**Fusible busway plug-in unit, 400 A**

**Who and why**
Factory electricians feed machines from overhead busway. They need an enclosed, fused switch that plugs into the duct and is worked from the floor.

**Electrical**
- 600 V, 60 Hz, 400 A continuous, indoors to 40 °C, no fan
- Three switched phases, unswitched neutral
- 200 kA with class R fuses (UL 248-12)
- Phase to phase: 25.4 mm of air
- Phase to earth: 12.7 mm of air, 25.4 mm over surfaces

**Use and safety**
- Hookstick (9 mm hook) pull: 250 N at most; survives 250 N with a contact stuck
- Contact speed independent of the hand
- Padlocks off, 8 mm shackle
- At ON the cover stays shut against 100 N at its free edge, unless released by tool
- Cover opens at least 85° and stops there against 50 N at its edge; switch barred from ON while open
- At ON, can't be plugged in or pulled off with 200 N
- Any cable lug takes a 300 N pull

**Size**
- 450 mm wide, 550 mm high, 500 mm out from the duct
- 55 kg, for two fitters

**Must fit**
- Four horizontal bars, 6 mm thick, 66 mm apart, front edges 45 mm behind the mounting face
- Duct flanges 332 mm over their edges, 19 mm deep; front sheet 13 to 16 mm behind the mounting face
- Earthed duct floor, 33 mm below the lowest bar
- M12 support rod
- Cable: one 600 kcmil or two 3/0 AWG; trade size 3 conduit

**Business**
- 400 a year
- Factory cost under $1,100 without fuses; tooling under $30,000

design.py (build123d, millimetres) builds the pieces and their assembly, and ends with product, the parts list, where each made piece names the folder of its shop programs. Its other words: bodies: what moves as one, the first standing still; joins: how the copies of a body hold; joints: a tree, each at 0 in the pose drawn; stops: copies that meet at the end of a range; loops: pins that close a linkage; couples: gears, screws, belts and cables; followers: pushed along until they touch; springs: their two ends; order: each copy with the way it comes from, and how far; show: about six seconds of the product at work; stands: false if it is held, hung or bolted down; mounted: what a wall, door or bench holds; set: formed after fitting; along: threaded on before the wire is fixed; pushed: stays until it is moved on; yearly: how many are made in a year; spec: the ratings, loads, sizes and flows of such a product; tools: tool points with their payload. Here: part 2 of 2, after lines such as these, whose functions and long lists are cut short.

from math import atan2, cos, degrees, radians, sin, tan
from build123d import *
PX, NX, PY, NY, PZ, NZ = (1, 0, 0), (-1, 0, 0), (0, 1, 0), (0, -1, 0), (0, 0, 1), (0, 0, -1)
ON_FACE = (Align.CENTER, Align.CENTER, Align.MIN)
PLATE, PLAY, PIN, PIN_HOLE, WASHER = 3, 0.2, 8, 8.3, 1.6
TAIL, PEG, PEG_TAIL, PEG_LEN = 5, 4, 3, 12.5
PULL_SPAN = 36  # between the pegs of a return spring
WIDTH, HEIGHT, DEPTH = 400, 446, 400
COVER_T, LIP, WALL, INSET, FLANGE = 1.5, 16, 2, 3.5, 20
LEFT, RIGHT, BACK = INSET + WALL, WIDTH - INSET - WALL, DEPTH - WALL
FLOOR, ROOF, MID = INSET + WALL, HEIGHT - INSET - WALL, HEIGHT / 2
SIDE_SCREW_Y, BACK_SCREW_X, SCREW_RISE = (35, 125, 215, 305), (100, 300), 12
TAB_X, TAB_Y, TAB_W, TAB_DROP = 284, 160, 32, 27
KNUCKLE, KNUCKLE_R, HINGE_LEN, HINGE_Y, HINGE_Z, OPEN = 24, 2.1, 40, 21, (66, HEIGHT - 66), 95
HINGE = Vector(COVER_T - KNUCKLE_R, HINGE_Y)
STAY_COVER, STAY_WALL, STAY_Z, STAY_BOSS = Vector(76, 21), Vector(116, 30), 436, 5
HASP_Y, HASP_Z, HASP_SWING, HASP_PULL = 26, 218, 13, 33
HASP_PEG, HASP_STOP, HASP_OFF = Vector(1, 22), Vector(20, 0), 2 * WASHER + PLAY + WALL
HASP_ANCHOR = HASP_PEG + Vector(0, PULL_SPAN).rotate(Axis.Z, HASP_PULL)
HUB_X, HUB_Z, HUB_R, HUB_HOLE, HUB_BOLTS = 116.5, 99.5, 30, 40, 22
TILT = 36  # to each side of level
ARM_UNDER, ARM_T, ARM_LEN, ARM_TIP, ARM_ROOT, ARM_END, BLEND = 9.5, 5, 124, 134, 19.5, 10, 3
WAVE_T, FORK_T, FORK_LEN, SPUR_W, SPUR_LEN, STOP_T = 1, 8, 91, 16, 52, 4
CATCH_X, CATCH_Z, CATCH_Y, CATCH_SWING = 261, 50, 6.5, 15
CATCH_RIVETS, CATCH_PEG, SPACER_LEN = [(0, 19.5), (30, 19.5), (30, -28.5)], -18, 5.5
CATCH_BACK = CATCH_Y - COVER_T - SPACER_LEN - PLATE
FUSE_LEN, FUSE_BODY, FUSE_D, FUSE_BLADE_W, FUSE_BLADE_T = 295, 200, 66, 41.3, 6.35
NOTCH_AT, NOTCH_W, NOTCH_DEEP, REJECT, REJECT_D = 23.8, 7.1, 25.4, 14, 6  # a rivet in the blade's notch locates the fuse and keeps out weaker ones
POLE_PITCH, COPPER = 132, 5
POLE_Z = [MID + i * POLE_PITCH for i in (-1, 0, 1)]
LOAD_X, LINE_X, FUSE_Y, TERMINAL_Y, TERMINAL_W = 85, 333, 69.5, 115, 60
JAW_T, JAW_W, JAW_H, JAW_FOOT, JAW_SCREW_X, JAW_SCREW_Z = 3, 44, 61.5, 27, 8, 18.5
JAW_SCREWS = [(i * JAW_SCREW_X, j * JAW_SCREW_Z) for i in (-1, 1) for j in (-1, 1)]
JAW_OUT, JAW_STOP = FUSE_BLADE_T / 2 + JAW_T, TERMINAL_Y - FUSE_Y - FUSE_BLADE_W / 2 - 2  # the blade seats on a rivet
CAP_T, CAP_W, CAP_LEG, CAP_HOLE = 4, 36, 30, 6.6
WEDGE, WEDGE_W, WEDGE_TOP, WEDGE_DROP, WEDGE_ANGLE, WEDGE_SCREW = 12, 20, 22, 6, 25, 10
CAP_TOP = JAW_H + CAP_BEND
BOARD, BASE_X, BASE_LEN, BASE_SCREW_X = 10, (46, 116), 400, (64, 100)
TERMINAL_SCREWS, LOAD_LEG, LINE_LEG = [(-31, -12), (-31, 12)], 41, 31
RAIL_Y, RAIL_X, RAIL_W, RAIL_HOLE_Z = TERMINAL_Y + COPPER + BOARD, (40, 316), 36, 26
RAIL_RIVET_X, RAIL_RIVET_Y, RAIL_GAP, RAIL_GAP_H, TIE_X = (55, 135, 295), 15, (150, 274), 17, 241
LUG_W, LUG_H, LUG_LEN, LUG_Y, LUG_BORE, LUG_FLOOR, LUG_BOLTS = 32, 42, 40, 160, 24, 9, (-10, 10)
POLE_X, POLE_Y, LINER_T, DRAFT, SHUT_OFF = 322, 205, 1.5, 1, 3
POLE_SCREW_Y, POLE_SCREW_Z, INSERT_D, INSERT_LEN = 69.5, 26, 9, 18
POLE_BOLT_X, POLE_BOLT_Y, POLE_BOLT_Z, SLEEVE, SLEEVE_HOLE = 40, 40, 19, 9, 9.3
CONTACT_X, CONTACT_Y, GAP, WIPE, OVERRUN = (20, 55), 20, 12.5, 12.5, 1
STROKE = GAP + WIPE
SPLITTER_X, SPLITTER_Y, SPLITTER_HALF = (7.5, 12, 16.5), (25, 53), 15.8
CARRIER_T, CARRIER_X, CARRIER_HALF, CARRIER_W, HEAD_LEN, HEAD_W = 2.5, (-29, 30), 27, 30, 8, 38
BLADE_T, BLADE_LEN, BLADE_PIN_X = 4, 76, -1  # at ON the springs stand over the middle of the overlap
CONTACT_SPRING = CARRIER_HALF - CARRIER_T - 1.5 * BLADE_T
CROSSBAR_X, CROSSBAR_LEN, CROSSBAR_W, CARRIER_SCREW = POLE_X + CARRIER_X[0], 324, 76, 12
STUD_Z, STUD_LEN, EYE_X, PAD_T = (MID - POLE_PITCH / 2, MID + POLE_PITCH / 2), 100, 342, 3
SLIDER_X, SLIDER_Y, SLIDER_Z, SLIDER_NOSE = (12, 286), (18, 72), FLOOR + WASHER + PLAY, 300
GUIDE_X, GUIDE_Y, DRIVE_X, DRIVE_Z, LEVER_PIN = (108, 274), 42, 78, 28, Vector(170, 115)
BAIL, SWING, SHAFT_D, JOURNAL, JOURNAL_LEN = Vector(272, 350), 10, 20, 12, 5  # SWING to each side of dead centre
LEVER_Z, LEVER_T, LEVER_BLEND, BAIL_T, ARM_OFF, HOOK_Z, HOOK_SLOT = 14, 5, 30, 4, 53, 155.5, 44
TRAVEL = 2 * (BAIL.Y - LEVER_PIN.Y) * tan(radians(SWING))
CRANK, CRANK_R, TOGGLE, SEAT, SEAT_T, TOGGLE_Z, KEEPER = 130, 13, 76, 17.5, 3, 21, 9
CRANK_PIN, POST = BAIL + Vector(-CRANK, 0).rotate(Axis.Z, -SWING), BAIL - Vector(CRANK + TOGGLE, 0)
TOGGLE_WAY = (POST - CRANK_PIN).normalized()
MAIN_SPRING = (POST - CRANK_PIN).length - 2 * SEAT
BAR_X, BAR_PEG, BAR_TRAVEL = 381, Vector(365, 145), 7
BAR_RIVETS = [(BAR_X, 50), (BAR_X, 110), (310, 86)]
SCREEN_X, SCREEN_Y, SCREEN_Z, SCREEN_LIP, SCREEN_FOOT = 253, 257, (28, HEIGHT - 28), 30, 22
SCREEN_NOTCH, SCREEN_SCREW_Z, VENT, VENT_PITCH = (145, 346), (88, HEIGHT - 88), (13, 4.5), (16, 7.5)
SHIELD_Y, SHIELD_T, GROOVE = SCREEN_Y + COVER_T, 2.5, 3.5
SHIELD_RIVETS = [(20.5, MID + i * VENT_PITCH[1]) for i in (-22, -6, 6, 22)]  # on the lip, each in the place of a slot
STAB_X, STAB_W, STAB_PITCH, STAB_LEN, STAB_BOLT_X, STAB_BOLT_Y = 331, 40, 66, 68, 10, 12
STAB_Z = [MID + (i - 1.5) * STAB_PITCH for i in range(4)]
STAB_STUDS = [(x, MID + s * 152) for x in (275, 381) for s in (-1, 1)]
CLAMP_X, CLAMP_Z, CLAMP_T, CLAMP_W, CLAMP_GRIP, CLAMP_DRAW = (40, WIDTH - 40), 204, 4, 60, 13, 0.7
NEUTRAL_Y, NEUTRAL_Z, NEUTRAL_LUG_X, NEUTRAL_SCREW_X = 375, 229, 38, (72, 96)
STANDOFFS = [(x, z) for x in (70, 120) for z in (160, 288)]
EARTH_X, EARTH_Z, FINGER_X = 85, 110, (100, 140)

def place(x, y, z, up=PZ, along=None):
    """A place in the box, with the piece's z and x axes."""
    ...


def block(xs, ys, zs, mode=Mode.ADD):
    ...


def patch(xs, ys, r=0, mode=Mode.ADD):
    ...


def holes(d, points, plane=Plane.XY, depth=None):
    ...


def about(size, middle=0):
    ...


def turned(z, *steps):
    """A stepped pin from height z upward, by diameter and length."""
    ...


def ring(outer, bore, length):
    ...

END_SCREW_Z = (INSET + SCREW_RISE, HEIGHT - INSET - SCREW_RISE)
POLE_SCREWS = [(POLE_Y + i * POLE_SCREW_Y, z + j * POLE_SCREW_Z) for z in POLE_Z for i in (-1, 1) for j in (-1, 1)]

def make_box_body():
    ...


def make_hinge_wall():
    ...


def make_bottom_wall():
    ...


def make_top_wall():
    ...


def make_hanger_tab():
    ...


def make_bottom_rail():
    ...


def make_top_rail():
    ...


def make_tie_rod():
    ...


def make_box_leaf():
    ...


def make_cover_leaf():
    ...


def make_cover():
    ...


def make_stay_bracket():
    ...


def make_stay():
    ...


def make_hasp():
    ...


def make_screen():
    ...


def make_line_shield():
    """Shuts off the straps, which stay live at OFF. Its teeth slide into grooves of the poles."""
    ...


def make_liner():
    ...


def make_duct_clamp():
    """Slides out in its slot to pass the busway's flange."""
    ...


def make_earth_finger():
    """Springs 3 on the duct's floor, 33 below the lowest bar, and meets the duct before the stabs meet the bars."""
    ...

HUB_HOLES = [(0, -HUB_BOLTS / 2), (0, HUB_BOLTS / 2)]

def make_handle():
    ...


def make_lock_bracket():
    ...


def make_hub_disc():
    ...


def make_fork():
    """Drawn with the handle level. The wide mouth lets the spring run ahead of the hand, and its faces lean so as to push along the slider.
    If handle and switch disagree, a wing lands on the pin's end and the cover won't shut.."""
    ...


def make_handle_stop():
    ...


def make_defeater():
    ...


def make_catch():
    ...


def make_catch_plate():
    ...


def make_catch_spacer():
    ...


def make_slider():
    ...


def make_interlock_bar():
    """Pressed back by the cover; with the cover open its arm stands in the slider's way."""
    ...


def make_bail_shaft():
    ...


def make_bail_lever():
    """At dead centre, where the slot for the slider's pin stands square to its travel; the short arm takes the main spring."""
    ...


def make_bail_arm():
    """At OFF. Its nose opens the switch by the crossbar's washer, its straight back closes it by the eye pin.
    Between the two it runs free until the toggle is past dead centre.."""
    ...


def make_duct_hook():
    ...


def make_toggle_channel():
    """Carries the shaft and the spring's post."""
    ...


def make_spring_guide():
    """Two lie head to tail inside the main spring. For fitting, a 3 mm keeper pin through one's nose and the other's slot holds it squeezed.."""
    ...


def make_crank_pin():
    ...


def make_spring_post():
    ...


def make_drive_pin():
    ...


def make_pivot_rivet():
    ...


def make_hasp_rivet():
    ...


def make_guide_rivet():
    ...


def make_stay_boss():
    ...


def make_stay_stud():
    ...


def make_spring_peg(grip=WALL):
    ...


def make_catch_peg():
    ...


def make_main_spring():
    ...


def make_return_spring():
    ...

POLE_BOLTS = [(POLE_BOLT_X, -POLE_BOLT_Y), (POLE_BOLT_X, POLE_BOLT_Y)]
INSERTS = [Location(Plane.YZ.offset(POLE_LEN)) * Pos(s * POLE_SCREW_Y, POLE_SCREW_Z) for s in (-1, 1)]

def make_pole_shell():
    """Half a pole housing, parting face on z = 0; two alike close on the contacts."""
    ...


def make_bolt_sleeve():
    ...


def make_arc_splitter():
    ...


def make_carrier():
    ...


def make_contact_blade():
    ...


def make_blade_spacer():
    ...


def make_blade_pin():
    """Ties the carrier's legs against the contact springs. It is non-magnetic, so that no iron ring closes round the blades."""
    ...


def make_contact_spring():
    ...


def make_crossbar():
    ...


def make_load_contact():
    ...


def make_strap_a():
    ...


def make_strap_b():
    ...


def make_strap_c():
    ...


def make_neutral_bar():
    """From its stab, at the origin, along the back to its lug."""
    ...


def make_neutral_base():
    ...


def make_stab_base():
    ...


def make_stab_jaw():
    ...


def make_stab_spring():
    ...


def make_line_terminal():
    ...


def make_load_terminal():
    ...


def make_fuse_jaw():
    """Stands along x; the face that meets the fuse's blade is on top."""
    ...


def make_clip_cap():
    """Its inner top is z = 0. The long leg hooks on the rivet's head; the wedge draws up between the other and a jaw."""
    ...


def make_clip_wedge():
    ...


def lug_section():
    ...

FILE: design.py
def make_lug():
    with BuildPart() as p:
        extrude(Plane.XZ * lug_section(), amount=LUG_LEN / 2, both=True)
        holes(8, [(0, y) for y in LUG_BOLTS], depth=LUG_FLOOR + 3)  # two bolts, so that it can't turn
        holes(16, [(0, 0)], Plane.XY.offset(LUG_H), 19)
    return p.part


def make_load_base():
    with BuildPart() as p:
        with BuildSketch():
            patch(BASE_X, about(BASE_LEN, MID), 2)
        extrude(amount=BOARD)
        holes(7.5, [(x, z) for x in BASE_SCREW_X for z in (FLOOR + RAIL_HOLE_Z, ROOF - RAIL_HOLE_Z)])
        holes(6.6, [(LOAD_X + x, z + y) for z in POLE_Z for x, y in TERMINAL_SCREWS + JAW_SCREWS])
    return p.part


# ---------------------------------------------------------------- bought parts
def make_fuse():
    with BuildPart() as p:
        add(turned(-FUSE_BODY / 2, (FUSE_D, 32), (FUSE_D - 2, FUSE_BODY - 64), (FUSE_D, 32)))
        Box(FUSE_BLADE_W, FUSE_BLADE_T, FUSE_LEN)
        block((FUSE_BLADE_W / 2 - NOTCH_DEEP, FUSE_BLADE_W), about(FUSE_BLADE_T), about(NOTCH_W, NOTCH_AT - FUSE_LEN / 2), Mode.SUBTRACT)
    return p.part


def pan_screw(d, length, head, high, point=0, washer=0):
    with BuildPart() as p:
        add(turned(point + washer - length, (d, length - point - washer), (head, high + washer)))
        fillet(p.edges().sort_by(Axis.Z)[-1], high / 2)
        block(about(head), about(d / 4), (washer + high / 2, washer + high), Mode.SUBTRACT)
        if point:
            with Locations((0, 0, -length)):
                Cone(d / 10, d / 2, point, align=ON_FACE)
        if washer:
            Cylinder(head / 2 + 0.75, washer, align=ON_FACE)
    return p.part


def hexagon(flats, high):
    with BuildPart() as p:
        Cylinder(flats * 0.58, high, align=ON_FACE)
        chamfer(p.edges().filter_by(GeomType.CIRCLE), flats * 0.07)
        with BuildSketch():
            RegularPolygon(flats / 2, 6, major_radius=False)
        extrude(amount=high, mode=Mode.INTERSECT)
    return p.part


def hex_bolt(d, flats, high, length, washer=0):
    with BuildPart() as p:
        add(Pos(0, 0, washer) * hexagon(flats, high))
        add(turned(washer - length, (d, length)))
        if washer:
            Cylinder(d + 1, washer, align=ON_FACE)
    return p.part


def nut(d, flats, high):
    with BuildPart() as p:
        add(hexagon(flats, high))
        Hole(d / 2)
    return p.part


def make_clinch_nut():
    with BuildPart() as p:
        add(turned(-0.9, (6.4, 0.9), (8.7, 2)))
        Hole(2.5)
    return p.part


def make_pole_insert():
    with BuildPart() as p:
        add(turned(-INSERT_LEN, (INSERT_D, INSERT_LEN)))
        Hole(3, INSERT_LEN - 3)
    return p.part


def make_weld_nut():
    with BuildPart() as p:
        add([hexagon(14, 5.7), turned(-0.8, (10.4, 0.8))])
        Hole(4)
    return p.part


def rivet(d, grip):
    with BuildPart() as p:
        add(turned(-grip - 0.6 * d, (1.75 * d, 0.6 * d), (d, grip), (1.75 * d, 0.6 * d)))
        fillet([p.edges().sort_by(Axis.Z)[i] for i in (0, -1)], 0.55 * d)
    return p.part


def make_blind_rivet():
    grip = COVER_T + SPACER_LEN + PLATE
    with BuildPart() as p:
        add(turned(-grip - 2.5, (4.8, 2.5), (3.2, grip), (6.5, 1)))
        fillet(p.edges().sort_by(Axis.Z)[-1], 0.8)
        Hole(0.9)
    return p.part


def make_lug_screw():
    with BuildPart() as p:
        add(turned(-25, (16, 25)))
        with BuildSketch():
            RegularPolygon(4, 6, major_radius=False)
        extrude(amount=-9.75, mode=Mode.SUBTRACT)
    return p.part


def make_eye_bolt():
    with BuildPart() as p:
        Cylinder(9, 9)
        Cylinder(4, STUD_LEN, rotation=(0, -90, 0), align=ON_FACE)
        Hole(PIN / 2)
    return p.part


def e_clip(groove, outer, t=0.7):
    with BuildPart() as p:
        add(ring(outer, groove, t))
        block((0, outer), about(0.85 * groove), (0, t), Mode.SUBTRACT)
    return p.part


def make_hinge_pin():
    return turned(-HINGE_LEN - 2.65, (4, 1.5), (3.2, 0.65), (4, HINGE_LEN + 0.5), (6, 1))  # groove for DIN 6799 3.2


# ---------------------------------------------------------------- places
POLES = [place(POLE_X, POLE_Y, z) for z in POLE_Z]
SIDES = [pole * Rot(a, 0, 0) for pole in POLES for a in (0, 180)]
CLIPS = [place(x, TERMINAL_Y, z, NY) for x in (LINE_X, LOAD_X) for z in POLE_Z]
CAPS = [clip * Pos(0, 0, CAP_TOP) for clip in CLIPS]
STABS = [place(STAB_X, BACK, z) for z in STAB_Z]
LUGS = [*[place(LOAD_X + LOAD_LEG, LUG_Y, z, PX, PZ) for z in POLE_Z], place(NEUTRAL_LUG_X, NEUTRAL_Y, NEUTRAL_Z, NY), place(EARTH_X, BACK, EARTH_Z, NY, PZ)]
CLAMPS = [place(x, DEPTH, MID + s * CLAMP_Z, PY, (s, 0, 0)) for x in CLAMP_X for s in (-1, 1)]
HUB = place(HUB_X, 0, HUB_Z, NY) * Rot(0, 0, -TILT)
CATCH = place(CATCH_X, CATCH_Y, CATCH_Z, NY)
HASP = place(RIGHT, HASP_Y, HASP_Z, PX)
ROCKER = place(BAIL.X, BAIL.Y, 0) * Rot(0, 0, -SWING)
FLIP = Rot(180, 0, 0)
POLE_NUTS = [at * Pos(x, y, -POLE_BOLT_Z) * FLIP for at in POLES for x, y in POLE_BOLTS]
BASE_NUTS = [place(x, BACK - BOARD, z, NY) for x, z in STAB_STUDS]
STAB_HEADS, STAB_NUTS = ([at * Rot(0, a, 0) * Pos(s * STAB_BOLT_X, STAB_BOLT_Y, COPPER / 2 + JAW_T + 1) for at in STABS for s in (-1, 1)] for a in (0, 180))
LUG_SEATS = [at * Pos(0, y, -grip) * FLIP for at, grip in zip(LUGS, [COPPER] * 4 + [2 * WALL + WASHER]) for y in LUG_BOLTS]
LOAD_NUTS = [at * Pos(x, y, -COPPER - BOARD) * FLIP for at in CLIPS[3:] for x, y in TERMINAL_SCREWS]
LEAF = WASHER + PLAY + WALL  # from a wall to the far face of what pivots on it
PIVOTS = [place(STAY_COVER.X, STAY_COVER.Y, STAY_Z, NZ), *[place(x, y, FLOOR) for x, y in BAR_RIVETS]]
HASP_RIVETS = [HASP * FLIP, HASP * Pos(HASP_STOP) * FLIP]
GUIDES = [place(x, GUIDE_Y, FLOOR) for x in GUIDE_X]
PEGS = [HASP * Pos(HASP_PEG - (0, 0, HASP_OFF)) * FLIP, HASP * Pos(HASP_ANCHOR) * FLIP,
        place(BAR_PEG.X, BAR_PEG.Y, FLOOR + LEAF), place(BAR_PEG.X, BAR_PEG.Y - PULL_SPAN, FLOOR)]
PULLS = [HASP * Location(Plane(HASP_PEG - (0, 0, 9), z_dir=HASP_ANCHOR - HASP_PEG)) * Pos(0, 0, -PEG / 2),
         CATCH * Location(Plane((CATCH_PEG, -PEG / 2, -7.5), z_dir=PY)), place(BAR_PEG.X, BAR_PEG.Y + PEG / 2, FLOOR + 7.5, NY)]
PUSHES = [side * Pos(BLADE_PIN_X, 0, 1.5 * BLADE_T) for side in SIDES]
MAIN = place(CRANK_PIN.X, CRANK_PIN.Y, TOGGLE_Z + PLATE + 0.3, TOGGLE_WAY, PZ) * Pos(0, 0, SEAT)
WALL_SCREWS = [at for z in END_SCREW_Z for at in (*[place(INSET, y, z, NX) for y in SIDE_SCREW_Y], *[place(WIDTH - INSET, y, z, PX) for y in SIDE_SCREW_Y],
                                                  *[place(x, DEPTH, z, PY) for x in BACK_SCREW_X])]

if __name__ == "__main__":
    box_leaf, cover_leaf, hinge_pin, duct_clamp = make_box_leaf(), make_cover_leaf(), make_hinge_pin(), make_duct_clamp()
    sheet_screw, base_screw, sems_screw = pan_screw(4.8, 9.5, 9.1, 4, point=3.8), pan_screw(6.3, 22, 12, 5.2, point=5), pan_screw(5, 16, 9.5, 3.7, washer=1.2)
    pole_screw, short_screw, long_screw, pole_bolt = (pan_screw(6, length, 12, 4.6) for length in (16, 20, 25, 50))
    bolt, lug_bolt, nut_6, nut_8, lock_washer = hex_bolt(8, 13, 5.3, 25), hex_bolt(8, 13, 5.3, 16, 2), nut(6, 10, 5.2), nut(8, 13, 6.8), ring(14.8, 8.1, 2)
    wall_rivet, blind_rivet, hinge_clip, clip_5, clip_6 = rivet(4, 2 * WALL), make_blind_rivet(), e_clip(3.2, 7, 0.6), e_clip(5, 11), e_clip(6, 12)
    stab_bolt, conical_washer, stud, insert, sleeve = hex_bolt(6, 10, 4, 25), ring(14, 6.4, 1.5), turned(0, (6, 20)), make_pole_insert(), make_bolt_sleeve()
    striker_washer, thick_washer, seat_washer, reject_rivet = ring(28, 9, PAD_T), ring(17, 6.4, PAD_T), ring(30, 17, SEAT_T), rivet(REJECT_D, 13)
    pivot_rivet, guide_rivet, drive_pin, peg, return_spring = make_pivot_rivet(), make_guide_rivet(), make_drive_pin(), make_spring_peg(), make_return_spring()
    catch_spacer, bail_arm, spring_guide, eye_bolt, eye_pin = make_catch_spacer(), make_bail_arm(), make_spring_guide(), make_eye_bolt(), ring(PIN, 5, 20)
    shell, splitter, carrier, blade, blade_spacer = make_pole_shell(), make_arc_splitter(), make_carrier(), make_contact_blade(), make_blade_spacer()
    blade_pin, contact_spring, load_contact, stab_jaw, stab_spring = make_blade_pin(), make_contact_spring(), make_load_contact(), make_stab_jaw(), make_stab_spring()
    line_terminal, load_terminal, fuse_jaw, cap, wedge = make_line_terminal(), make_load_terminal(), make_fuse_jaw(), make_clip_cap(), make_clip_wedge()
    lug, lug_screw, fuse, clip_rivet, hasp_rivet = make_lug(), make_lug_screw(), make_fuse(), rivet(4, 13), make_hasp_rivet()
    washer, small_washer, clinch_nut, weld_nut, catch_peg = ring(16, 8.4, WASHER), ring(12, 6.4, WASHER), make_clinch_nut(), make_weld_nut(), make_catch_peg()
    assembly = Compound(children=[
        place(0, 0, 0) * make_box_body(),  # Box body-1
        place(0, 0, 0) * make_hinge_wall(),  # Hinge wall-1
        place(0, 0, INSET) * make_bottom_wall(),  # Bottom wall-1
        place(0, 0, HEIGHT - INSET) * make_top_wall(),  # Top wall-1
        *[at * sheet_screw for at in WALL_SCREWS],  # Sheet screw
        place(TAB_X, TAB_Y, INSET) * make_hanger_tab(),  # Hanger tab-1
        place(0, RAIL_Y, FLOOR) * make_bottom_rail(),  # Bottom rail-1
        place(0, RAIL_Y, ROOF) * make_top_rail(),  # Top rail-1
        place(TIE_X, RAIL_Y + WALL + 2, MID) * make_tie_rod(),  # Tie rod-1
        *[place(x, RAIL_Y + RAIL_RIVET_Y, z + WALL) * wall_rivet for z in (FLOOR, ROOF) for x in RAIL_RIVET_X],  # Wall rivet
        place(SCREEN_X, SCREEN_Y, 0) * make_screen(),  # Screen-1
        *[place(SCREEN_X - 14, DEPTH, z, PY) * sheet_screw for z in SCREEN_SCREW_Z],  # Sheet screw
        place(0, SHIELD_Y + SHIELD_T, 0, NY) * make_line_shield(),  # Line shield-1
        *[place(SCREEN_X + x, SCREEN_Y, z, NY) * wall_rivet for x, z in SHIELD_RIVETS],  # Wall rivet
        place(RIGHT - LINER_T, 0, 0, PX) * make_liner(),  # Liner-1
        *[at * duct_clamp for at in CLAMPS],  # Duct clamp
        *[at * Pos(0, 0, CLAMP_T + WASHER) * lock_washer for at in CLAMPS],  # Lock washer
        *[at * Pos(0, 0, CLAMP_T + WASHER + 2) * bolt for at in CLAMPS],  # Bolt
        *[at * Pos(0, 0, -WALL) * FLIP * weld_nut for at in CLAMPS],  # Weld nut
        place(EARTH_X, DEPTH, EARTH_Z, PY) * make_earth_finger(),  # Earth finger-1

        place(0, 0, 0) * make_cover(),  # Cover-1
        *[place(HINGE.X, HINGE.Y, z) * box_leaf for z in HINGE_Z],  # Box leaf
        *[place(HINGE.X, HINGE.Y, z, NZ) * cover_leaf for z in HINGE_Z],  # Cover leaf
        *[place(HINGE.X, HINGE.Y, z + HINGE_LEN / 2) * hinge_pin for z in HINGE_Z],  # Hinge pin
        *[place(HINGE.X, HINGE.Y, z - HINGE_LEN / 2 - 0.5, NZ, NY) * hinge_clip for z in HINGE_Z],  # Hinge clip
        place(STAY_COVER.X, COVER_T, STAY_Z) * make_stay_bracket(),  # Stay bracket-1
        place(STAY_COVER.X, STAY_COVER.Y, STAY_Z - LEAF, along=STAY_WALL - STAY_COVER) * make_stay(),  # Stay-1
        place(STAY_WALL.X, STAY_WALL.Y, ROOF, NZ) * make_stay_boss(),  # Stay boss-1
        place(STAY_WALL.X, STAY_WALL.Y, ROOF - STAY_BOSS, NZ) * make_stay_stud(),  # Stay stud-1
        place(STAY_WALL.X, STAY_WALL.Y, HEIGHT - INSET) * sems_screw,  # Stay screw-1
        HASP * Pos(0, 0, -HASP_OFF) * make_hasp(),  # Hasp-1
        *[at * pivot_rivet for at in PIVOTS],  # Pivot rivet
        *[at * washer for at in PIVOTS + GUIDES],  # Washer
        *[at * hasp_rivet for at in HASP_RIVETS],  # Hasp rivet
        *[at * Pos(0, 0, z) * washer for z in (0, WASHER) for at in HASP_RIVETS],  # Washer
        *[at * Pos(0, 0, CLAMP_T) * washer for at in CLAMPS],  # Washer
        *[at * peg for at in PEGS],  # Spring peg
        *[at * return_spring for at in PULLS],  # Return spring

        HUB * make_handle(),  # Handle-1
        place(HUB_X, 0, HUB_Z, NY) * make_lock_bracket(),  # Lock bracket-1
        place(HUB_X, COVER_T + STOP_T, HUB_Z, NY) * make_handle_stop(),  # Handle stop-1
        HUB * FLIP * make_hub_disc(),  # Hub disc-1
        HUB * Pos(0, 0, -COVER_T - WAVE_T) * ring(51, 40.5, WAVE_T),  # Wave washer-1
        HUB * Pos(0, 0, -COVER_T - WAVE_T - FORK_T) * make_fork(),  # Fork-1
        *[HUB * Pos(x, y, ARM_UNDER) * lock_washer for x, y in HUB_HOLES],  # Lock washer
        *[HUB * Pos(x, y, ARM_UNDER + 2) * Rot(0, 0, 30) * bolt for x, y in HUB_HOLES],  # Bolt
        CATCH * make_catch(),  # Catch-1
        CATCH * make_defeater(),  # Defeater-1
        CATCH * Pos(0, 0, CATCH_BACK) * make_catch_plate(),  # Catch plate-1
        *[CATCH * Pos(CATCH_PEG, y, z) * FLIP * catch_peg for y, z in ((0, 0), (PULL_SPAN, CATCH_BACK))],  # Catch peg
        *[CATCH * Pos(x, y, CATCH_BACK + PLATE) * catch_spacer for x, y in CATCH_RIVETS],  # Catch spacer
        *[CATCH * Pos(x, y, CATCH_Y) * blind_rivet for x, y in CATCH_RIVETS],  # Blind rivet

        place(0, 0, SLIDER_Z) * make_slider(),  # Slider-1
        *[at * guide_rivet for at in GUIDES],  # Guide rivet
        place(DRIVE_X, SLIDER_Y[0], DRIVE_Z, NY) * drive_pin,  # Drive pin-1
        place(LEVER_PIN.X, LEVER_PIN.Y, SLIDER_Z + PLATE) * drive_pin,  # Drive pin-2
        place(BAR_X, 0, SLIDER_Z) * make_interlock_bar(),  # Interlock bar-1
        place(BAIL.X, BAIL.Y, FLOOR) * make_toggle_channel(),  # Toggle channel-1
        ROCKER * Pos(0, 0, FLOOR + PLATE) * make_bail_shaft(),  # Bail shaft-1
        ROCKER * Pos(0, 0, LEVER_Z) * make_bail_lever(),  # Bail lever-1
        *[place(BAIL.X, BAIL.Y, z) * bail_arm for z in (MID - ARM_OFF - BAIL_T, MID + ARM_OFF)],  # Bail arm
        ROCKER * Pos(0, 0, HOOK_Z) * make_duct_hook(),  # Duct hook-1
        place(CRANK_PIN.X, CRANK_PIN.Y, LEVER_Z + LEVER_T) * make_crank_pin(),  # Crank pin-1
        place(POST.X, POST.Y, FLOOR + PLATE) * make_spring_post(),  # Spring post-1
        place(CRANK_PIN.X, CRANK_PIN.Y, TOGGLE_Z + PLAY, along=TOGGLE_WAY) * spring_guide,  # Spring guide-1
        place(POST.X, POST.Y, TOGGLE_Z + PLATE + 2 * PLAY, along=-TOGGLE_WAY) * spring_guide,  # Spring guide-2
        MAIN * make_main_spring(),  # Main spring-1
        *[MAIN * Pos(0, 0, z) * seat_washer for z in (-SEAT_T, MAIN_SPRING)],  # Seat washer
        *[place(at.X, at.Y, TOGGLE_Z + 2 * PLATE + 0.6) * clip_6 for at in (CRANK_PIN, POST)],  # Toggle clip

        *[at * shell for at in SIDES],  # Pole shell
        *[side * at * insert for side in SIDES for at in INSERTS],  # Pole insert
        *[at * FLIP * Pos(0, 0, 0.5) * sleeve for at in POLE_NUTS],  # Bolt sleeve
        *[at * FLIP * Pos(0, 0, 2 * POLE_BOLT_Z + PAD_T) * pole_bolt for at in POLE_NUTS],  # Pole bolt
        *[at * Pos(0, 0, z) * thick_washer for z in (0, -2 * POLE_BOLT_Z - PAD_T) for at in POLE_NUTS],  # Thick washer
        *[at * Pos(0, 0, PAD_T) * nut_6 for at in POLE_NUTS],  # Nut M6
        *[place(WIDTH - INSET, y, z, PX) * pole_screw for y, z in POLE_SCREWS],  # Pole screw
        *[at * Location(Plane.YZ.offset(x)) * splitter for at in SIDES for x in SPLITTER_X],  # Arc splitter
        *[at * carrier for at in POLES],  # Carrier
        *[place(CROSSBAR_X + CARRIER_T, POLE_Y, z + s * CARRIER_SCREW, PX) * clinch_nut for z in POLE_Z for s in (-1, 1)],  # Clinch nut
        *[at * FLIP * Pos(0, 0, -1.5 * BLADE_T) * blade for at in SIDES],  # Contact blade
        *[at * Pos(BLADE_PIN_X, 0, -BLADE_T / 2) * blade_spacer for at in POLES],  # Blade spacer
        *[at * Pos(BLADE_PIN_X, 0) * blade_pin for at in POLES],  # Blade pin
        *[at * Pos(BLADE_PIN_X, 0, CARRIER_HALF) * clip_5 for at in POLES],  # Blade clip
        *[at * contact_spring for at in PUSHES],  # Contact spring
        place(CROSSBAR_X, POLE_Y, MID, NX) * make_crossbar(),  # Crossbar-1
        *[place(CROSSBAR_X - BOARD, POLE_Y, z + s * CARRIER_SCREW, NX) * sems_screw for z in POLE_Z for s in (-1, 1)],  # Sems screw
        *[place(EYE_X, POLE_Y, z) * eye_bolt for z in STUD_Z],  # Eye bolt
        *[place(EYE_X, POLE_Y, z, up) * Pos(0, 0, -4.5) * eye_pin for z, up in zip(STUD_Z, (PZ, NZ))],  # Eye pin
        *[place(CROSSBAR_X, POLE_Y, z, PX) * striker_washer for z in STUD_Z],  # Striker washer
        *[place(CROSSBAR_X - BOARD, POLE_Y, z, NX) * washer for z in STUD_Z],  # Washer
        *[place(x, POLE_Y, z, up) * nut_8 for z in STUD_Z for x, up in ((CROSSBAR_X + PAD_T, PX), (CROSSBAR_X - BOARD - WASHER, NX))],  # Nut M8
        *[at * load_contact for at in POLES],  # Load contact
        POLES[0] * make_strap_a(),  # Strap A-1
        POLES[1] * make_strap_b(),  # Strap B-1
        POLES[2] * make_strap_c(),  # Strap C-1

        place(0, BACK, 0, NY) * make_stab_base(),  # Stab base-1
        *[place(x, DEPTH, z, NY) * stud for x, z in STAB_STUDS],  # Flush stud
        *[at * small_washer for at in LOAD_NUTS + BASE_NUTS],  # Small washer
        *[at * Pos(0, 0, WASHER) * nut_6 for at in BASE_NUTS],  # Nut M6
        *[at * Rot(0, a, 0) * Pos(0, 0, COPPER / 2) * stab_jaw for at in STABS for a in (0, 180)],  # Stab jaw
        *[at * Rot(0, a, 0) * Pos(0, 0, COPPER / 2 + JAW_T) * stab_spring for at in STABS for a in (0, 180)],  # Stab spring
        *[at * conical_washer for at in STAB_HEADS + STAB_NUTS],  # Conical washer
        *[at * Pos(0, 0, 1.5) * stab_bolt for at in STAB_HEADS],  # Stab bolt
        *[at * Pos(0, 0, 1.5) * nut_6 for at in STAB_NUTS],  # Nut M6
        place(STAB_X, NEUTRAL_Y, STAB_Z[3], NY) * make_neutral_bar(),  # Neutral bar-1
        place(0, NEUTRAL_Y, 0, NY) * make_neutral_base(),  # Neutral base-1
        *[place(x, DEPTH, z, NY) * ring(8.7, 6, DEPTH - NEUTRAL_Y) for x, z in STANDOFFS],  # Standoff
        *[place(x, NEUTRAL_Y - BOARD, z, NY) * long_screw for x, z in STANDOFFS],  # Long screw
        *[place(x, NEUTRAL_Y - BOARD, NEUTRAL_Z, NY) * short_screw for x in NEUTRAL_SCREW_X],  # Short screw

        place(0, RAIL_Y, 0, NY) * make_load_base(),  # Load base-1
        *[place(x, RAIL_Y - BOARD, z, NY) * base_screw for x in BASE_SCREW_X for z in (FLOOR + RAIL_HOLE_Z, ROOF - RAIL_HOLE_Z)],  # Base screw
        *[at * line_terminal for at in CLIPS[:3]],  # Line terminal
        *[at * load_terminal for at in CLIPS[3:]],  # Load terminal
        *[at * Pos(x, y) * long_screw for at in CLIPS[3:] for x, y in TERMINAL_SCREWS],  # Long screw
        *[at * Pos(0, 0, WASHER) * nut_6 for at in LOAD_NUTS],  # Nut M6
        *[at * Rot(0, 0, a) * Location(Plane((0, JAW_OUT, 0), PZ, NY)) * fuse_jaw for at in CLIPS for a in (0, 180)],  # Fuse jaw
        *[at * Pos(x, y, JAW_T) * sems_screw for at in CLIPS for x, y in JAW_SCREWS],  # Sems screw
        *[at * Pos(0, JAW_OUT, JAW_STOP) * Rot(-90, 0, 0) * clip_rivet for at in CLIPS],  # Clip rivet
        *[at * Pos(0, JAW_OUT, JAW_STOP + REJECT) * Rot(-90, 0, 0) * reject_rivet for at in CLIPS[3:]],  # Reject rivet
        *[at * cap for at in CAPS],  # Clip cap
        *[at * Pos(0, -JAW_OUT, -WEDGE_DROP) * wedge for at in CAPS],  # Clip wedge
        *[at * Pos(0, -JAW_OUT - WEDGE_SCREW, CAP_T) * long_screw for at in CAPS],  # Long screw
        *[at * lug for at in LUGS],  # Lug
        *[at * Pos(0, 0, LUG_H) * lug_screw for at in LUGS],  # Lug screw
        *[at * lug_bolt for at in LUG_SEATS],  # Lug bolt
        *[at * FLIP * washer for at in LUG_SEATS[-2:]],  # Washer
        *[place((LOAD_X + LINE_X) / 2, FUSE_Y, z, PX) * fuse for z in POLE_Z],  # Fuse
    ])


def spot(at, z=0):
    """The point at height z on a place's axis."""
    return list((at * Pos(0, 0, z)).position)


def run(name, first, last=None):
    """Copies from first to last, or from 1 to first."""
    return [f"{name}-{i}" for i in (range(first, last + 1) if last else range(1, first + 1))]


def put(copies, way=None, travel=40):
    step = {"put": [copies] if isinstance(copies, str) else copies}
    return {**step, "from": way, "travel": travel} if way else step


def lead(copies, *path):
    return {**put(copies), "path": path}


def group(name, first, *steps):
    return {"group": name, "steps": [put(first), *steps]}


def made(material, finish, *names, **more):
    return {name: {"folder": name.lower().replace(" ", "_"), "material": material, "finish": finish, **more} for name in names}


def thread(d, pitch, start, end, male=True):
    return [{"male": male, "d": d, "pitch": pitch, "from": start, "to": end}]


def joint(name, kind, on, at, axis, span, **more):
    return {"name": name, "type": kind, "on": on, "moves": name, "at": spot(at), "axis": axis, "range": span, **more}


def clip_steps(i):
    return [put(run("Fuse jaw", 2 * i - 1, 2 * i), NY), put(run("Sems screw", 4 * i + 3, 4 * i + 6), NY, 90), put(f"Clip rivet-{i}", PZ)]


def pole_steps(i):
    upper, lower = 2 * i - 1, 2 * i
    return [group(f"bridge {i}", f"Carrier-{i}", put(run("Clinch nut", upper, lower), PX, 70), put(f"Blade spacer-{i}", PX, 60), put(run("Contact blade", upper, lower), PX, 70),
                  put(run("Contact spring", upper, lower), PX, 60), put(f"Blade pin-{i}", NZ, 70), put(f"Blade clip-{i}", NX)),
            group(f"clip {i}", f"Line terminal-{i}", put(f"Load contact-{i}", PX), *clip_steps(i)),
            *[group(f"shell {n}", run("Pole insert", 2 * n - 1, 2 * n), put(f"Pole shell-{n}", NX)) for n in (upper, lower)],
            group(f"pole {i}", f"@shell {lower}", put(f"@clip {i}", PZ, 80), put(f"{STRAPS[i - 1]}-1", PZ, 160),
                  put([f"@bridge {i}", *run("Arc splitter", 6 * i - 5, 6 * i)], PZ, 60), put(f"@shell {upper}", PZ, 60), put(run("Bolt sleeve", upper, lower), PZ, 80),
                  put(run("Thick washer", upper + 6, lower + 6), PZ, 50), put(run("Pole bolt", upper, lower), PZ, 80),
                  put(run("Thick washer", upper, lower), NZ, 50), put(run("Nut M6", upper, lower), NZ, 50)),
            put(f"@pole {i}", NY, 440)]


def stab_steps(i):
    upper, lower = 2 * i - 1, 2 * i
    return [put(run("Stab jaw", upper, lower), PY), lead(f"Stab spring-{upper}", [0, 0, 8], [0, 100, 0]),
            lead(f"Stab spring-{lower}", [0, 0, -8], [0, 100, 0]), lead(run("Conical washer", upper, lower), [0, 0, 8], [0, 100, 0]),
            lead(run("Stab bolt", upper, lower), [0, 0, 25], [100, 0, 0]), lead(run("Conical washer", upper + 8, lower + 8), [0, 0, -12], [0, 100, 0]),
            lead(run("Nut M6", upper + 10, lower + 10), [0, 0, -12], [0, 100, 0])]


PAINT, ZINC, SILVER, BLACK = "#8d947f paint", "zinc steel", "#d8c29a plated copper", "#211f1e plastic"
STRAPS = ["Strap A", "Strap B", "Strap C"]
BLADES = range(1, 7)
SLANT = Vector(NY).rotate(Axis.Z, -SWING)

product = {
    "name": "Fusible busway plug-in unit, 400 A 600 V",
    "yearly": 400,
    "pieces": {
        **made("steel DC01", PAINT, "Box body", "Hinge wall", "Bottom wall", "Top wall", "Bottom rail", "Top rail", "Screen", "Cover", "Stay bracket", "Lock bracket"),
        **made("steel DC01", ZINC, "Stay", "Hub disc", "Catch plate", "Slider", "Interlock bar", "Arc splitter", "Carrier"),
        **made("structural steel S355", PAINT, "Hanger tab", "Box leaf", "Cover leaf", "Hasp", "Toggle channel"),
        **made("structural steel S355", ZINC, "Catch", "Bail lever"),
        **made("steel C45", ZINC, "Clip cap"),
        **made("mild steel S235", PAINT, "Tie rod", "Handle stop", "Stay boss"),
        **made("mild steel S235", ZINC, "Fork", "Bail shaft", "Bail arm", "Duct hook", "Spring guide", "Clip wedge", "Duct clamp"),
        **made("cold-heading steel C10C", ZINC, "Pivot rivet", "Hasp rivet", "Guide rivet", "Drive pin", "Spring peg", "Catch peg", "Crank pin", "Spring post", set=True),
        **made("free-cutting steel 11SMnPb30", ZINC, "Defeater", "Catch spacer", "Stay stud"),
        **made("spring steel", "blackened steel", "Main spring", "Stab spring"),
        **made("stainless steel 304", "stainless steel", "Return spring", "Contact spring"),
        **made("aluminium A356", "#b9b4ae paint", "Handle"),
        **made("aluminium 6061-T6", "aluminium", "Lug"),
        **made("copper ETP", SILVER, *STRAPS, "Neutral bar", "Stab jaw", "Load contact", "Contact blade", "Blade spacer", "Line terminal", "Load terminal", "Fuse jaw"),
        **made("phosphor bronze", "#c9cbc8 plated bronze", "Earth finger"),
        **made("BMC", BLACK, "Pole shell"),
        **made("GPO-3 laminate", BLACK, "Load base", "Stab base", "Crossbar", "Liner", "Line shield"),
        **made("filament-wound GRP", BLACK, "Bolt sleeve"),
        **made("GPO-3 laminate", "#777d6e plastic", "Neutral base"),
        "Sheet screw": {"bought": "TAPPING 4.8x9.5"}, "Base screw": {"bought": "TAPPING 6.3x22"},
        "Short screw": {"bought": "ISO7045 M6x20"}, "Long screw": {"bought": "ISO7045 M6x25"}, "Pole bolt": {"bought": "ISO7045 M6x50"},
        "Pole screw": {"bought": "ISO7045 M6x16"}, "Stab bolt": {"bought": "ISO4017 M6x25"}, "Flush stud": {"bought": "STUD M6x20"},
        "Bolt": {"bought": "ISO4017 M8x25"}, "Nut M6": {"bought": "ISO4032 M6"}, "Nut M8": {"bought": "ISO4032 M8"},
        "Lug screw": {"bought": "ISO4026 M16x25"}, "Standoff": {"bought": "STANDOFF M6x25"}, "Clinch nut": {"bought": "CLINCH M5"},
        "Wall rivet": {"bought": "RIVET 4x4"}, "Seat washer": {"bought": "ISO7089 M16"}, "Hinge clip": {"bought": "DIN6799 3.2"},
        "Clip rivet": {"bought": "RIVET 4x13"}, "Reject rivet": {"bought": "RIVET 6x13"},  # pins, headed over without clamping
        "Washer": {"bought": "ISO7089 M8"}, "Small washer": {"bought": "ISO7089 M6"}, "Blade clip": {"bought": "DIN6799 5"}, "Toggle clip": {"bought": "DIN6799 6"},
        **{name: {"bought": "pan screw M5x16 with captive conical spring washer, DIN 6900-5", "material": "steel", "finish": ZINC,
                  "threads": thread(5, 0.8, [0, 0, 0], [0, 0, -14.8])} for name in ("Sems screw", "Stay screw")},
        "Lug bolt": {"bought": "hexagon bolt M8x16 with captive conical spring washer, DIN 6900-5", "material": "steel", "finish": ZINC,
                     "threads": thread(8, 1.25, [0, 0, 0], [0, 0, -14])},
        "Eye bolt": {"bought": "eye bolt DIN 444 LB M8x100, class 8.8", "material": "steel", "finish": ZINC, "threads": thread(8, 1.25, [-14, 0, 0], [-STUD_LEN, 0, 0])},
        "Eye pin": {"bought": "spring pin ISO 8752 8 x 20", "material": "spring steel", "finish": "blackened steel"},
        "Weld nut": {"bought": "weld nut DIN 929 M8", "material": "steel", "finish": PAINT, "threads": thread(8, 1.25, [0, 0, -0.8], [0, 0, 5.7], male=False)},
        "Blade pin": {"bought": "clevis pin 6, A2-70, usable length 54, grooved for an E-clip", "material": "stainless steel 304", "finish": "stainless steel"},
        "Hinge pin": {"bought": "clevis pin 4, usable length 40.5, grooved for an E-clip", "material": "steel", "finish": ZINC},
        "Pole insert": {"bought": "closed moulding insert DIN 16903 M6, 9 x 18", "material": "brass", "finish": "brass",
                        "threads": thread(6, 1, [0, 0, 0], [0, 0, 3 - INSERT_LEN], male=False)},
        "Conical washer": {"bought": "conical spring washer DIN 6796 6", "material": "spring steel", "finish": ZINC},
        "Thick washer": {"bought": "heavy washer DIN 7349, 6.4 x 17 x 3", "material": "steel", "finish": ZINC},
        "Striker washer": {"bought": "extra large washer ISO 7094, 9 x 28 x 3", "material": "steel", "finish": ZINC},

        "Lock washer": {"bought": "spring lock washer DIN 127 B 8", "material": "steel", "finish": ZINC},
        "Wave washer": {"bought": "wave spring washer 40.5 x 51 x 0.5, 3 high when free", "material": "spring steel", "finish": "blackened steel"},
        "Blind rivet": {"bought": "blind rivet ISO 15979 3.2 x 16", "material": "steel", "finish": PAINT, "set": True},
        "Fuse": {"bought": "cartridge fuse class R, 400 A 600 V, 200 kA, 40 W", "material": "copper", "finish": "#d9d2bd plastic", "grams": 1600},
    },
    "bodies": {
        "box": ["Box body-1"],
        "cover": ["Cover-1", *run("Cover leaf", 2), "Stay bracket-1", "Pivot rivet-1", "Washer-1", "Lock bracket-1", "Handle stop-1", "Catch plate-1",
                  *run("Catch spacer", 3), *run("Blind rivet", 3), "Catch peg-2", "Return spring-2"],
        "handle": ["Handle-1", "Hub disc-1", "Wave washer-1", "Fork-1", *run("Lock washer", 5, 6), *run("Bolt", 5, 6)],
        "catch": ["Catch-1", "Defeater-1", "Catch peg-1"],
        "hasp": ["Hasp-1", "Spring peg-1"],
        "stay": ["Stay-1"],
        "interlock": ["Interlock bar-1", "Spring peg-3"],
        "slider": ["Slider-1", *run("Drive pin", 2)],
        "bail": ["Bail shaft-1", "Bail lever-1", *run("Bail arm", 2), "Duct hook-1", "Crank pin-1", "Toggle clip-1"],
        "crank guide": ["Spring guide-1", "Seat washer-1"],
        "post guide": ["Spring guide-2", "Seat washer-2"],
        "crossbar": ["Crossbar-1", *run("Carrier", 3), *run("Blade spacer", 3), *run("Blade pin", 3), *run("Blade clip", 3), *run("Contact spring", 6),
                     *run("Sems screw", 6), *run("Clinch nut", 6), *run("Eye bolt", 2), *run("Eye pin", 2), *run("Nut M8", 4), *run("Striker washer", 2), *run("Washer", 15, 16)],
        **{f"blade {i}": [f"Contact blade-{i}"] for i in BLADES},
    },
    "joins": [
        *[[copy, on, "weld"] for on, copies in {  # before coating: spot and projection welds on sheet, fillets on the bail and the tie rod
            "Box body-1": ["Hinge wall-1", *run("Weld nut", 4)], "Hinge wall-1": run("Box leaf", 2), "Bottom wall-1": ["Hanger tab-1", "Toggle channel-1"],
            "Cover-1": [*run("Cover leaf", 2), "Stay bracket-1", "Lock bracket-1", "Handle stop-1"], "Top wall-1": ["Stay boss-1"], "Tie rod-1": ["Bottom rail-1", "Top rail-1"],
            "Bail shaft-1": ["Bail lever-1", *run("Bail arm", 2), "Duct hook-1"]}.items() for copy in copies],
        *[[copy, on, "stake"] for on, copies in {
            "Box body-1": [*run("Hasp rivet", 2), "Spring peg-2"], "Stay bracket-1": ["Pivot rivet-1"],
            "Bottom wall-1": [*run("Guide rivet", 2), *run("Pivot rivet", 2, 4), "Spring peg-4", "Spring post-1"],
            "Hasp-1": ["Spring peg-1"], "Catch-1": ["Catch peg-1"], "Catch plate-1": ["Catch peg-2"], "Interlock bar-1": ["Spring peg-3"],
            "Slider-1": run("Drive pin", 2), "Bail lever-1": ["Crank pin-1"]}.items() for copy in copies],
        *[[f"Load contact-{i}", f"Line terminal-{i}", "solder"] for i in (1, 2, 3)],  # silver brazed with a torch, before plating
        *[[copy, "Box body-1", "press"] for copy in run("Standoff", 4) + run("Flush stud", 4)],  # these and the nuts clinch in the sheet
        *[[f"Clinch nut-{i}", f"Carrier-{(i + 1) // 2}", "press"] for i in range(1, 7)],
        *[[f"Eye pin-{i}", f"Eye bolt-{i}", "press"] for i in (1, 2)],
        *[[f"Pole shell-{(i + 1) // 2}", f"Pole insert-{i}", "overmould"] for i in range(1, 13)],
    ],
    "joints": [
        joint("hasp", "hinge", "box", HASP, NX, [0, HASP_SWING]),
        joint("cover", "hinge", "box", place(HINGE.X, HINGE.Y, MID), NZ, [0, OPEN], after={"hasp": HASP_SWING}),
        joint("stay", "hinge", "cover", place(STAY_COVER.X, STAY_COVER.Y, STAY_Z), PZ, [0, 117.5]),
        joint("interlock", "slide", "box", place(*BAR_RIVETS[0], SLIDER_Z), NY, [0, BAR_TRAVEL]),
        joint("catch", "hinge", "cover", CATCH, NY, [0, CATCH_SWING]),
        joint("handle", "hinge", "cover", HUB, NY, [0, 2 * TILT], holds_by=["Wave washer-1", "Cover-1"]),
        joint("slider", "slide", "box", place(GUIDE_X[0], GUIDE_Y, SLIDER_Z), PX, [0, TRAVEL]),
        joint("bail", "hinge", "box", place(BAIL.X, BAIL.Y, MID), PZ, [0, 2 * SWING]),
        joint("crank guide", "hinge", "bail", place(CRANK_PIN.X, CRANK_PIN.Y, TOGGLE_Z), NZ, [0, 52.5]),
        joint("post guide", "hinge", "box", place(POST.X, POST.Y, TOGGLE_Z), NZ, [0, 32.5]),
        joint("crossbar", "slide", "box", POLES[1], PX, [-OVERRUN, STROKE + OVERRUN]),
        *[joint(f"blade {i}", "slide", "crossbar", PUSHES[i - 1], PZ if i % 2 else NZ, [0, (COPPER - BLADE_T) / 2])
          for i in BLADES],  # a blade rocks on its spacer as it rides up
    ],
    "stops": [{"joint": name, "at": at, "between": between} for name, at, *between in (
        ("handle", 0, "Fork-1", "Handle stop-1"), ("handle", 2 * TILT, "Fork-1", "Handle stop-1"),
        ("cover", 0, "Cover-1", "Box body-1"), ("cover", OPEN, "Stay-1", "Stay stud-1"),
        ("hasp", 0, "Hasp-1", "Hasp rivet-2"), ("hasp", HASP_SWING, "Hasp-1", "Hasp rivet-2"),
        ("catch", 0, "Catch-1", "Catch spacer-3"), ("catch", CATCH_SWING, "Catch-1", "Catch spacer-2"),
        ("bail", 0, "Bail lever-1", "Toggle channel-1"), ("bail", 2 * SWING, "Bail lever-1", "Toggle channel-1"))],
    "loops": [
        {"type": "slot", "between": ["stay", "box"], "at": spot(place(STAY_WALL.X, STAY_WALL.Y, STAY_Z - 1)), "axis": PZ, "along": (STAY_WALL - STAY_COVER).normalized()},
        {"type": "slot", "between": ["bail", "slider"], "at": spot(place(LEVER_PIN.X, LEVER_PIN.Y, LEVER_Z + 2)), "axis": PZ, "along": SLANT},
        {"type": "slot", "between": ["crank guide", "box"], "at": spot(place(POST.X, POST.Y, TOGGLE_Z + 2)), "axis": PZ, "along": TOGGLE_WAY},
        {"type": "slot", "between": ["post guide", "bail"], "at": spot(place(CRANK_PIN.X, CRANK_PIN.Y, TOGGLE_Z + 5)), "axis": PZ, "along": TOGGLE_WAY},
    ],
    "couples": [{"follows": "slider", "drive": "handle", "ratio": TRAVEL / (2 * TILT), "between": ["Drive pin-1", "Fork-1"]}],
    "followers": [
        *[{"joint": "crossbar", "between": [copy, "Bail arm-1"], "pushed": True} for copy in ("Eye pin-1", "Striker washer-1")],
        {"joint": "interlock", "between": ["Interlock bar-1", "Cover-1"], "toward": 1},
        *[{"joint": f"blade {i}", "between": [f"Contact blade-{i}", f"Load contact-{(i + 1) // 2}"], "toward": -1} for i in BLADES],
    ],
    "springs": [
        {"copy": "Main spring-1", "from": ["crank guide", spot(MAIN)], "to": ["post guide", spot(MAIN, MAIN_SPRING)]},
        *[{"copy": f"Return spring-{i + 1}", "from": [moving, spot(PULLS[i])], "to": [fixed, spot(PULLS[i], PULL_SPAN + PEG)]}
          for i, (moving, fixed) in enumerate((("hasp", "box"), ("catch", "cover"), ("interlock", "box")))],
        *[{"copy": f"Contact spring-{i}", "from": [f"blade {i}", spot(PUSHES[i - 1])], "to": ["crossbar", spot(PUSHES[i - 1], CONTACT_SPRING)]} for i in BLADES],
    ],
    "order": [
        put("Box body-1"), put("Hinge wall-1", NX), put(run("Box leaf", 2), NX), put(run("Weld nut", 4), NY), put(run("Standoff", 4) + run("Flush stud", 4), PY),
        put("Earth finger-1", PY), put("Lug-5", NY, 420), put(run("Washer", 17, 18), PY), put(run("Lug bolt", 9, 10), PY),
        put("Stab base-1", NY, 420), put(run("Small washer", 7, 10), NY), put(run("Nut M6", 7, 10), NY), put("Liner-1", PZ, 460),
        group("neutral", "Neutral bar-1", put("Lug-4", NY), put(run("Lug bolt", 7, 8), PY), put("Neutral base-1", NY), put(run("Short screw", 2), NY)),
        put("@neutral", NY, 440), put(run("Long screw", 4), NY), put(run("Lug screw", 4, 5), NY),
        *[step for i in (3, 2, 1) for step in pole_steps(i)], put(run("Pole screw", 12), PX),
        *[step for i in (1, 2, 3, 4) for step in stab_steps(i)],
        group("bail", "Bail shaft-1", put("Bail arm-2", PZ, 200), put("Bail arm-1", NZ, 200), put("Duct hook-1", NZ, 200),
              put("Bail lever-1", NZ), put("Crank pin-1", PZ)),
        lead("@bail", SLANT * 100, [0, -420, 0]),
        group("screen", "Screen-1", put("Line shield-1", PY), put(run("Wall rivet", 7, 10), PY)),
        lead("@screen", [-75, 0, 0], [0, -420, 0]), put(run("Sheet screw", 21, 22), PY),
        group("crossbar", run("Eye bolt", 2), put("Eye pin-1", NZ), put("Eye pin-2", PZ), put(["Nut M8-1", "Nut M8-3"], NX, 80), put(run("Striker washer", 2), NX, 80),
              put("Crossbar-1", NX, 80), put(run("Washer", 15, 16), NX, 80), put(["Nut M8-2", "Nut M8-4"], NX, 80)),
        lead("@crossbar", [-3, 0, 0], [0, -260, 0]), put(run("Sems screw", 6), NX),
        put(run("Duct clamp", 4), PY), put(run("Washer", 11, 14), PY), put(run("Lock washer", 4), PY), put(run("Bolt", 4), PY),
        group("hasp", "Hasp-1", put("Spring peg-1", NX)), put(run("Washer", 7, 8), NX, 20), put(run("Washer", 9, 10), NX, 20), put("@hasp", NY, 70),
        put([*run("Hasp rivet", 2), "Spring peg-2"], NX, 20), put("Return spring-1", Vector(NY).rotate(Axis.X, HASP_PULL)),
        group("slider", "Slider-1", put("Drive pin-1", NY), put("Drive pin-2", PZ)), group("bar", "Interlock bar-1", put("Spring peg-3", PZ)),
        group("bottom", "Bottom wall-1", put("Hanger tab-1", NZ), put("Toggle channel-1", PZ), put(["Spring post-1", "Spring peg-4", *run("Washer", 2, 6)], PZ),
              put("@slider", PZ), put("@bar", PZ), put([*run("Guide rivet", 2), *run("Pivot rivet", 2, 4)], PZ), put("Return spring-3", NX)),
        put("@bottom", NZ, 60), put(run("Sheet screw", 4), NX), put(run("Sheet screw", 5, 8), PX), put(run("Sheet screw", 9, 10), PY),
        group("load end", "Tie rod-1", put(["Bottom rail-1", "Top rail-1"], NY), put("Load base-1", NY), put(run("Base screw", 4), NY)),
        *[group(f"load {i}", f"Load terminal-{i}", put(f"Lug-{i}", PX), put(run("Lug bolt", 2 * i - 1, 2 * i), NX), put(f"Lug screw-{i}", PX),
                *clip_steps(i + 3), put(f"Reject rivet-{i}", PZ)) for i in (1, 2, 3)],
        put("@load end", PZ, 460), put(run("Wall rivet", 3), NZ),
        *[lead(f"@load {i}", [0, -8, 0], [14, 0, 0], [0, -200, 0]) for i in (1, 2, 3)], put(run("Long screw", 5, 10), NY), put(run("Small washer", 6), PY), put(run("Nut M6", 19, 24), PY),
        group("top", "Top wall-1", put("Stay boss-1", NZ)),
        put("@top", PZ), put(run("Wall rivet", 4, 6), PZ), put(run("Sheet screw", 11, 14), NX), put(run("Sheet screw", 15, 18), PX), put(run("Sheet screw", 19, 20), PY),
        group("toggle", "Spring guide-1", *[put(copy, TOGGLE_WAY, 120) for copy in ("Seat washer-1", "Main spring-1", "Seat washer-2", "Spring guide-2")]),
        lead("@toggle", [0, 0, 30], [72, -70, 0], [0, 0, 100], [0, -340, 0]), put(run("Toggle clip", 2), NX, 12),  # then the keeper is drawn, and pivots, slides and contacts are greased
        put(run("Fuse", 3), NY, 120),
        lead(run("Clip cap", 6), [0, 0, 3], [0, -100, 0]), lead(run("Clip wedge", 3), [32, 0, 0], [0, -100, 0]),
        lead(run("Clip wedge", 4, 6), [-32, 0, 0], [0, -100, 0]), put(run("Long screw", 11, 16), NY),
        group("catch", "Catch-1", put("Catch peg-1", PY)), group("catch plate", "Catch plate-1", put("Catch peg-2", PY)),
        group("cover", "Cover-1", put(run("Cover leaf", 2), PY), put("Stay bracket-1", PY), put("Lock bracket-1", NY), put("Handle stop-1", PY),
              put("Washer-1", NZ), put("Stay-1", NZ), put(["Pivot rivet-1", "Stay stud-1"], NZ),
              put("Defeater-1", PY), put("@catch", PY), put(run("Catch spacer", 3), PY), put("@catch plate", PY), put(run("Blind rivet", 3), NY), put("Return spring-2", NX),
              put("Handle-1", NY), put("Hub disc-1", PY), put("Wave washer-1", PY), put("Fork-1", PY), put(run("Lock washer", 5, 6), NY), put(run("Bolt", 5, 6), NY)),
        put("@cover", NY, 80), put(run("Hinge pin", 2), PZ, 50), put(run("Hinge clip", 2), PY), put("Stay screw-1", PZ),  # done with the cover open; shutting it cams the hasp aside
    ],
    "show": [{"move": {"hasp": HASP_SWING}, "seconds": 0.4}, {"move": {"cover": OPEN}, "seconds": 1.8}, {"move": {"cover": 0}, "seconds": 1.4},
             {"move": {"hasp": 0}, "seconds": 0.3}, {"move": {"handle": 2 * TILT}, "seconds": 2, "steady": True}],
    "stands": False,
    "mounted": run("Duct clamp", 4),
    "spec": {"volts": 600, "amps": 400, "hz": 60, "ka": 200, "watts_lost": 190, "cooling": "AN", "ip": 20,  # once the stabs are in the duct
             "grams": 48000,
             "mates": [["Stab jaw-1", "busway bar 6"], ["Duct clamp-1", "busway flange"], ["Fuse jaw-1", "class R clips 400 A 600 V"], ["Lug-1", "one cable 600 kcmil or two 3/0 AWG"]],
             "swap": {"pull": NY, "grip": "Box body-1", "release": "handle", "live": False, "tools": True},
             "work": [{"drive": "handle", "by": "arm", "out": "crossbar", "travel": STROKE, "newtons": 120}],
             "loads": [{"joint": "handle", "newtons": 250}]},
}
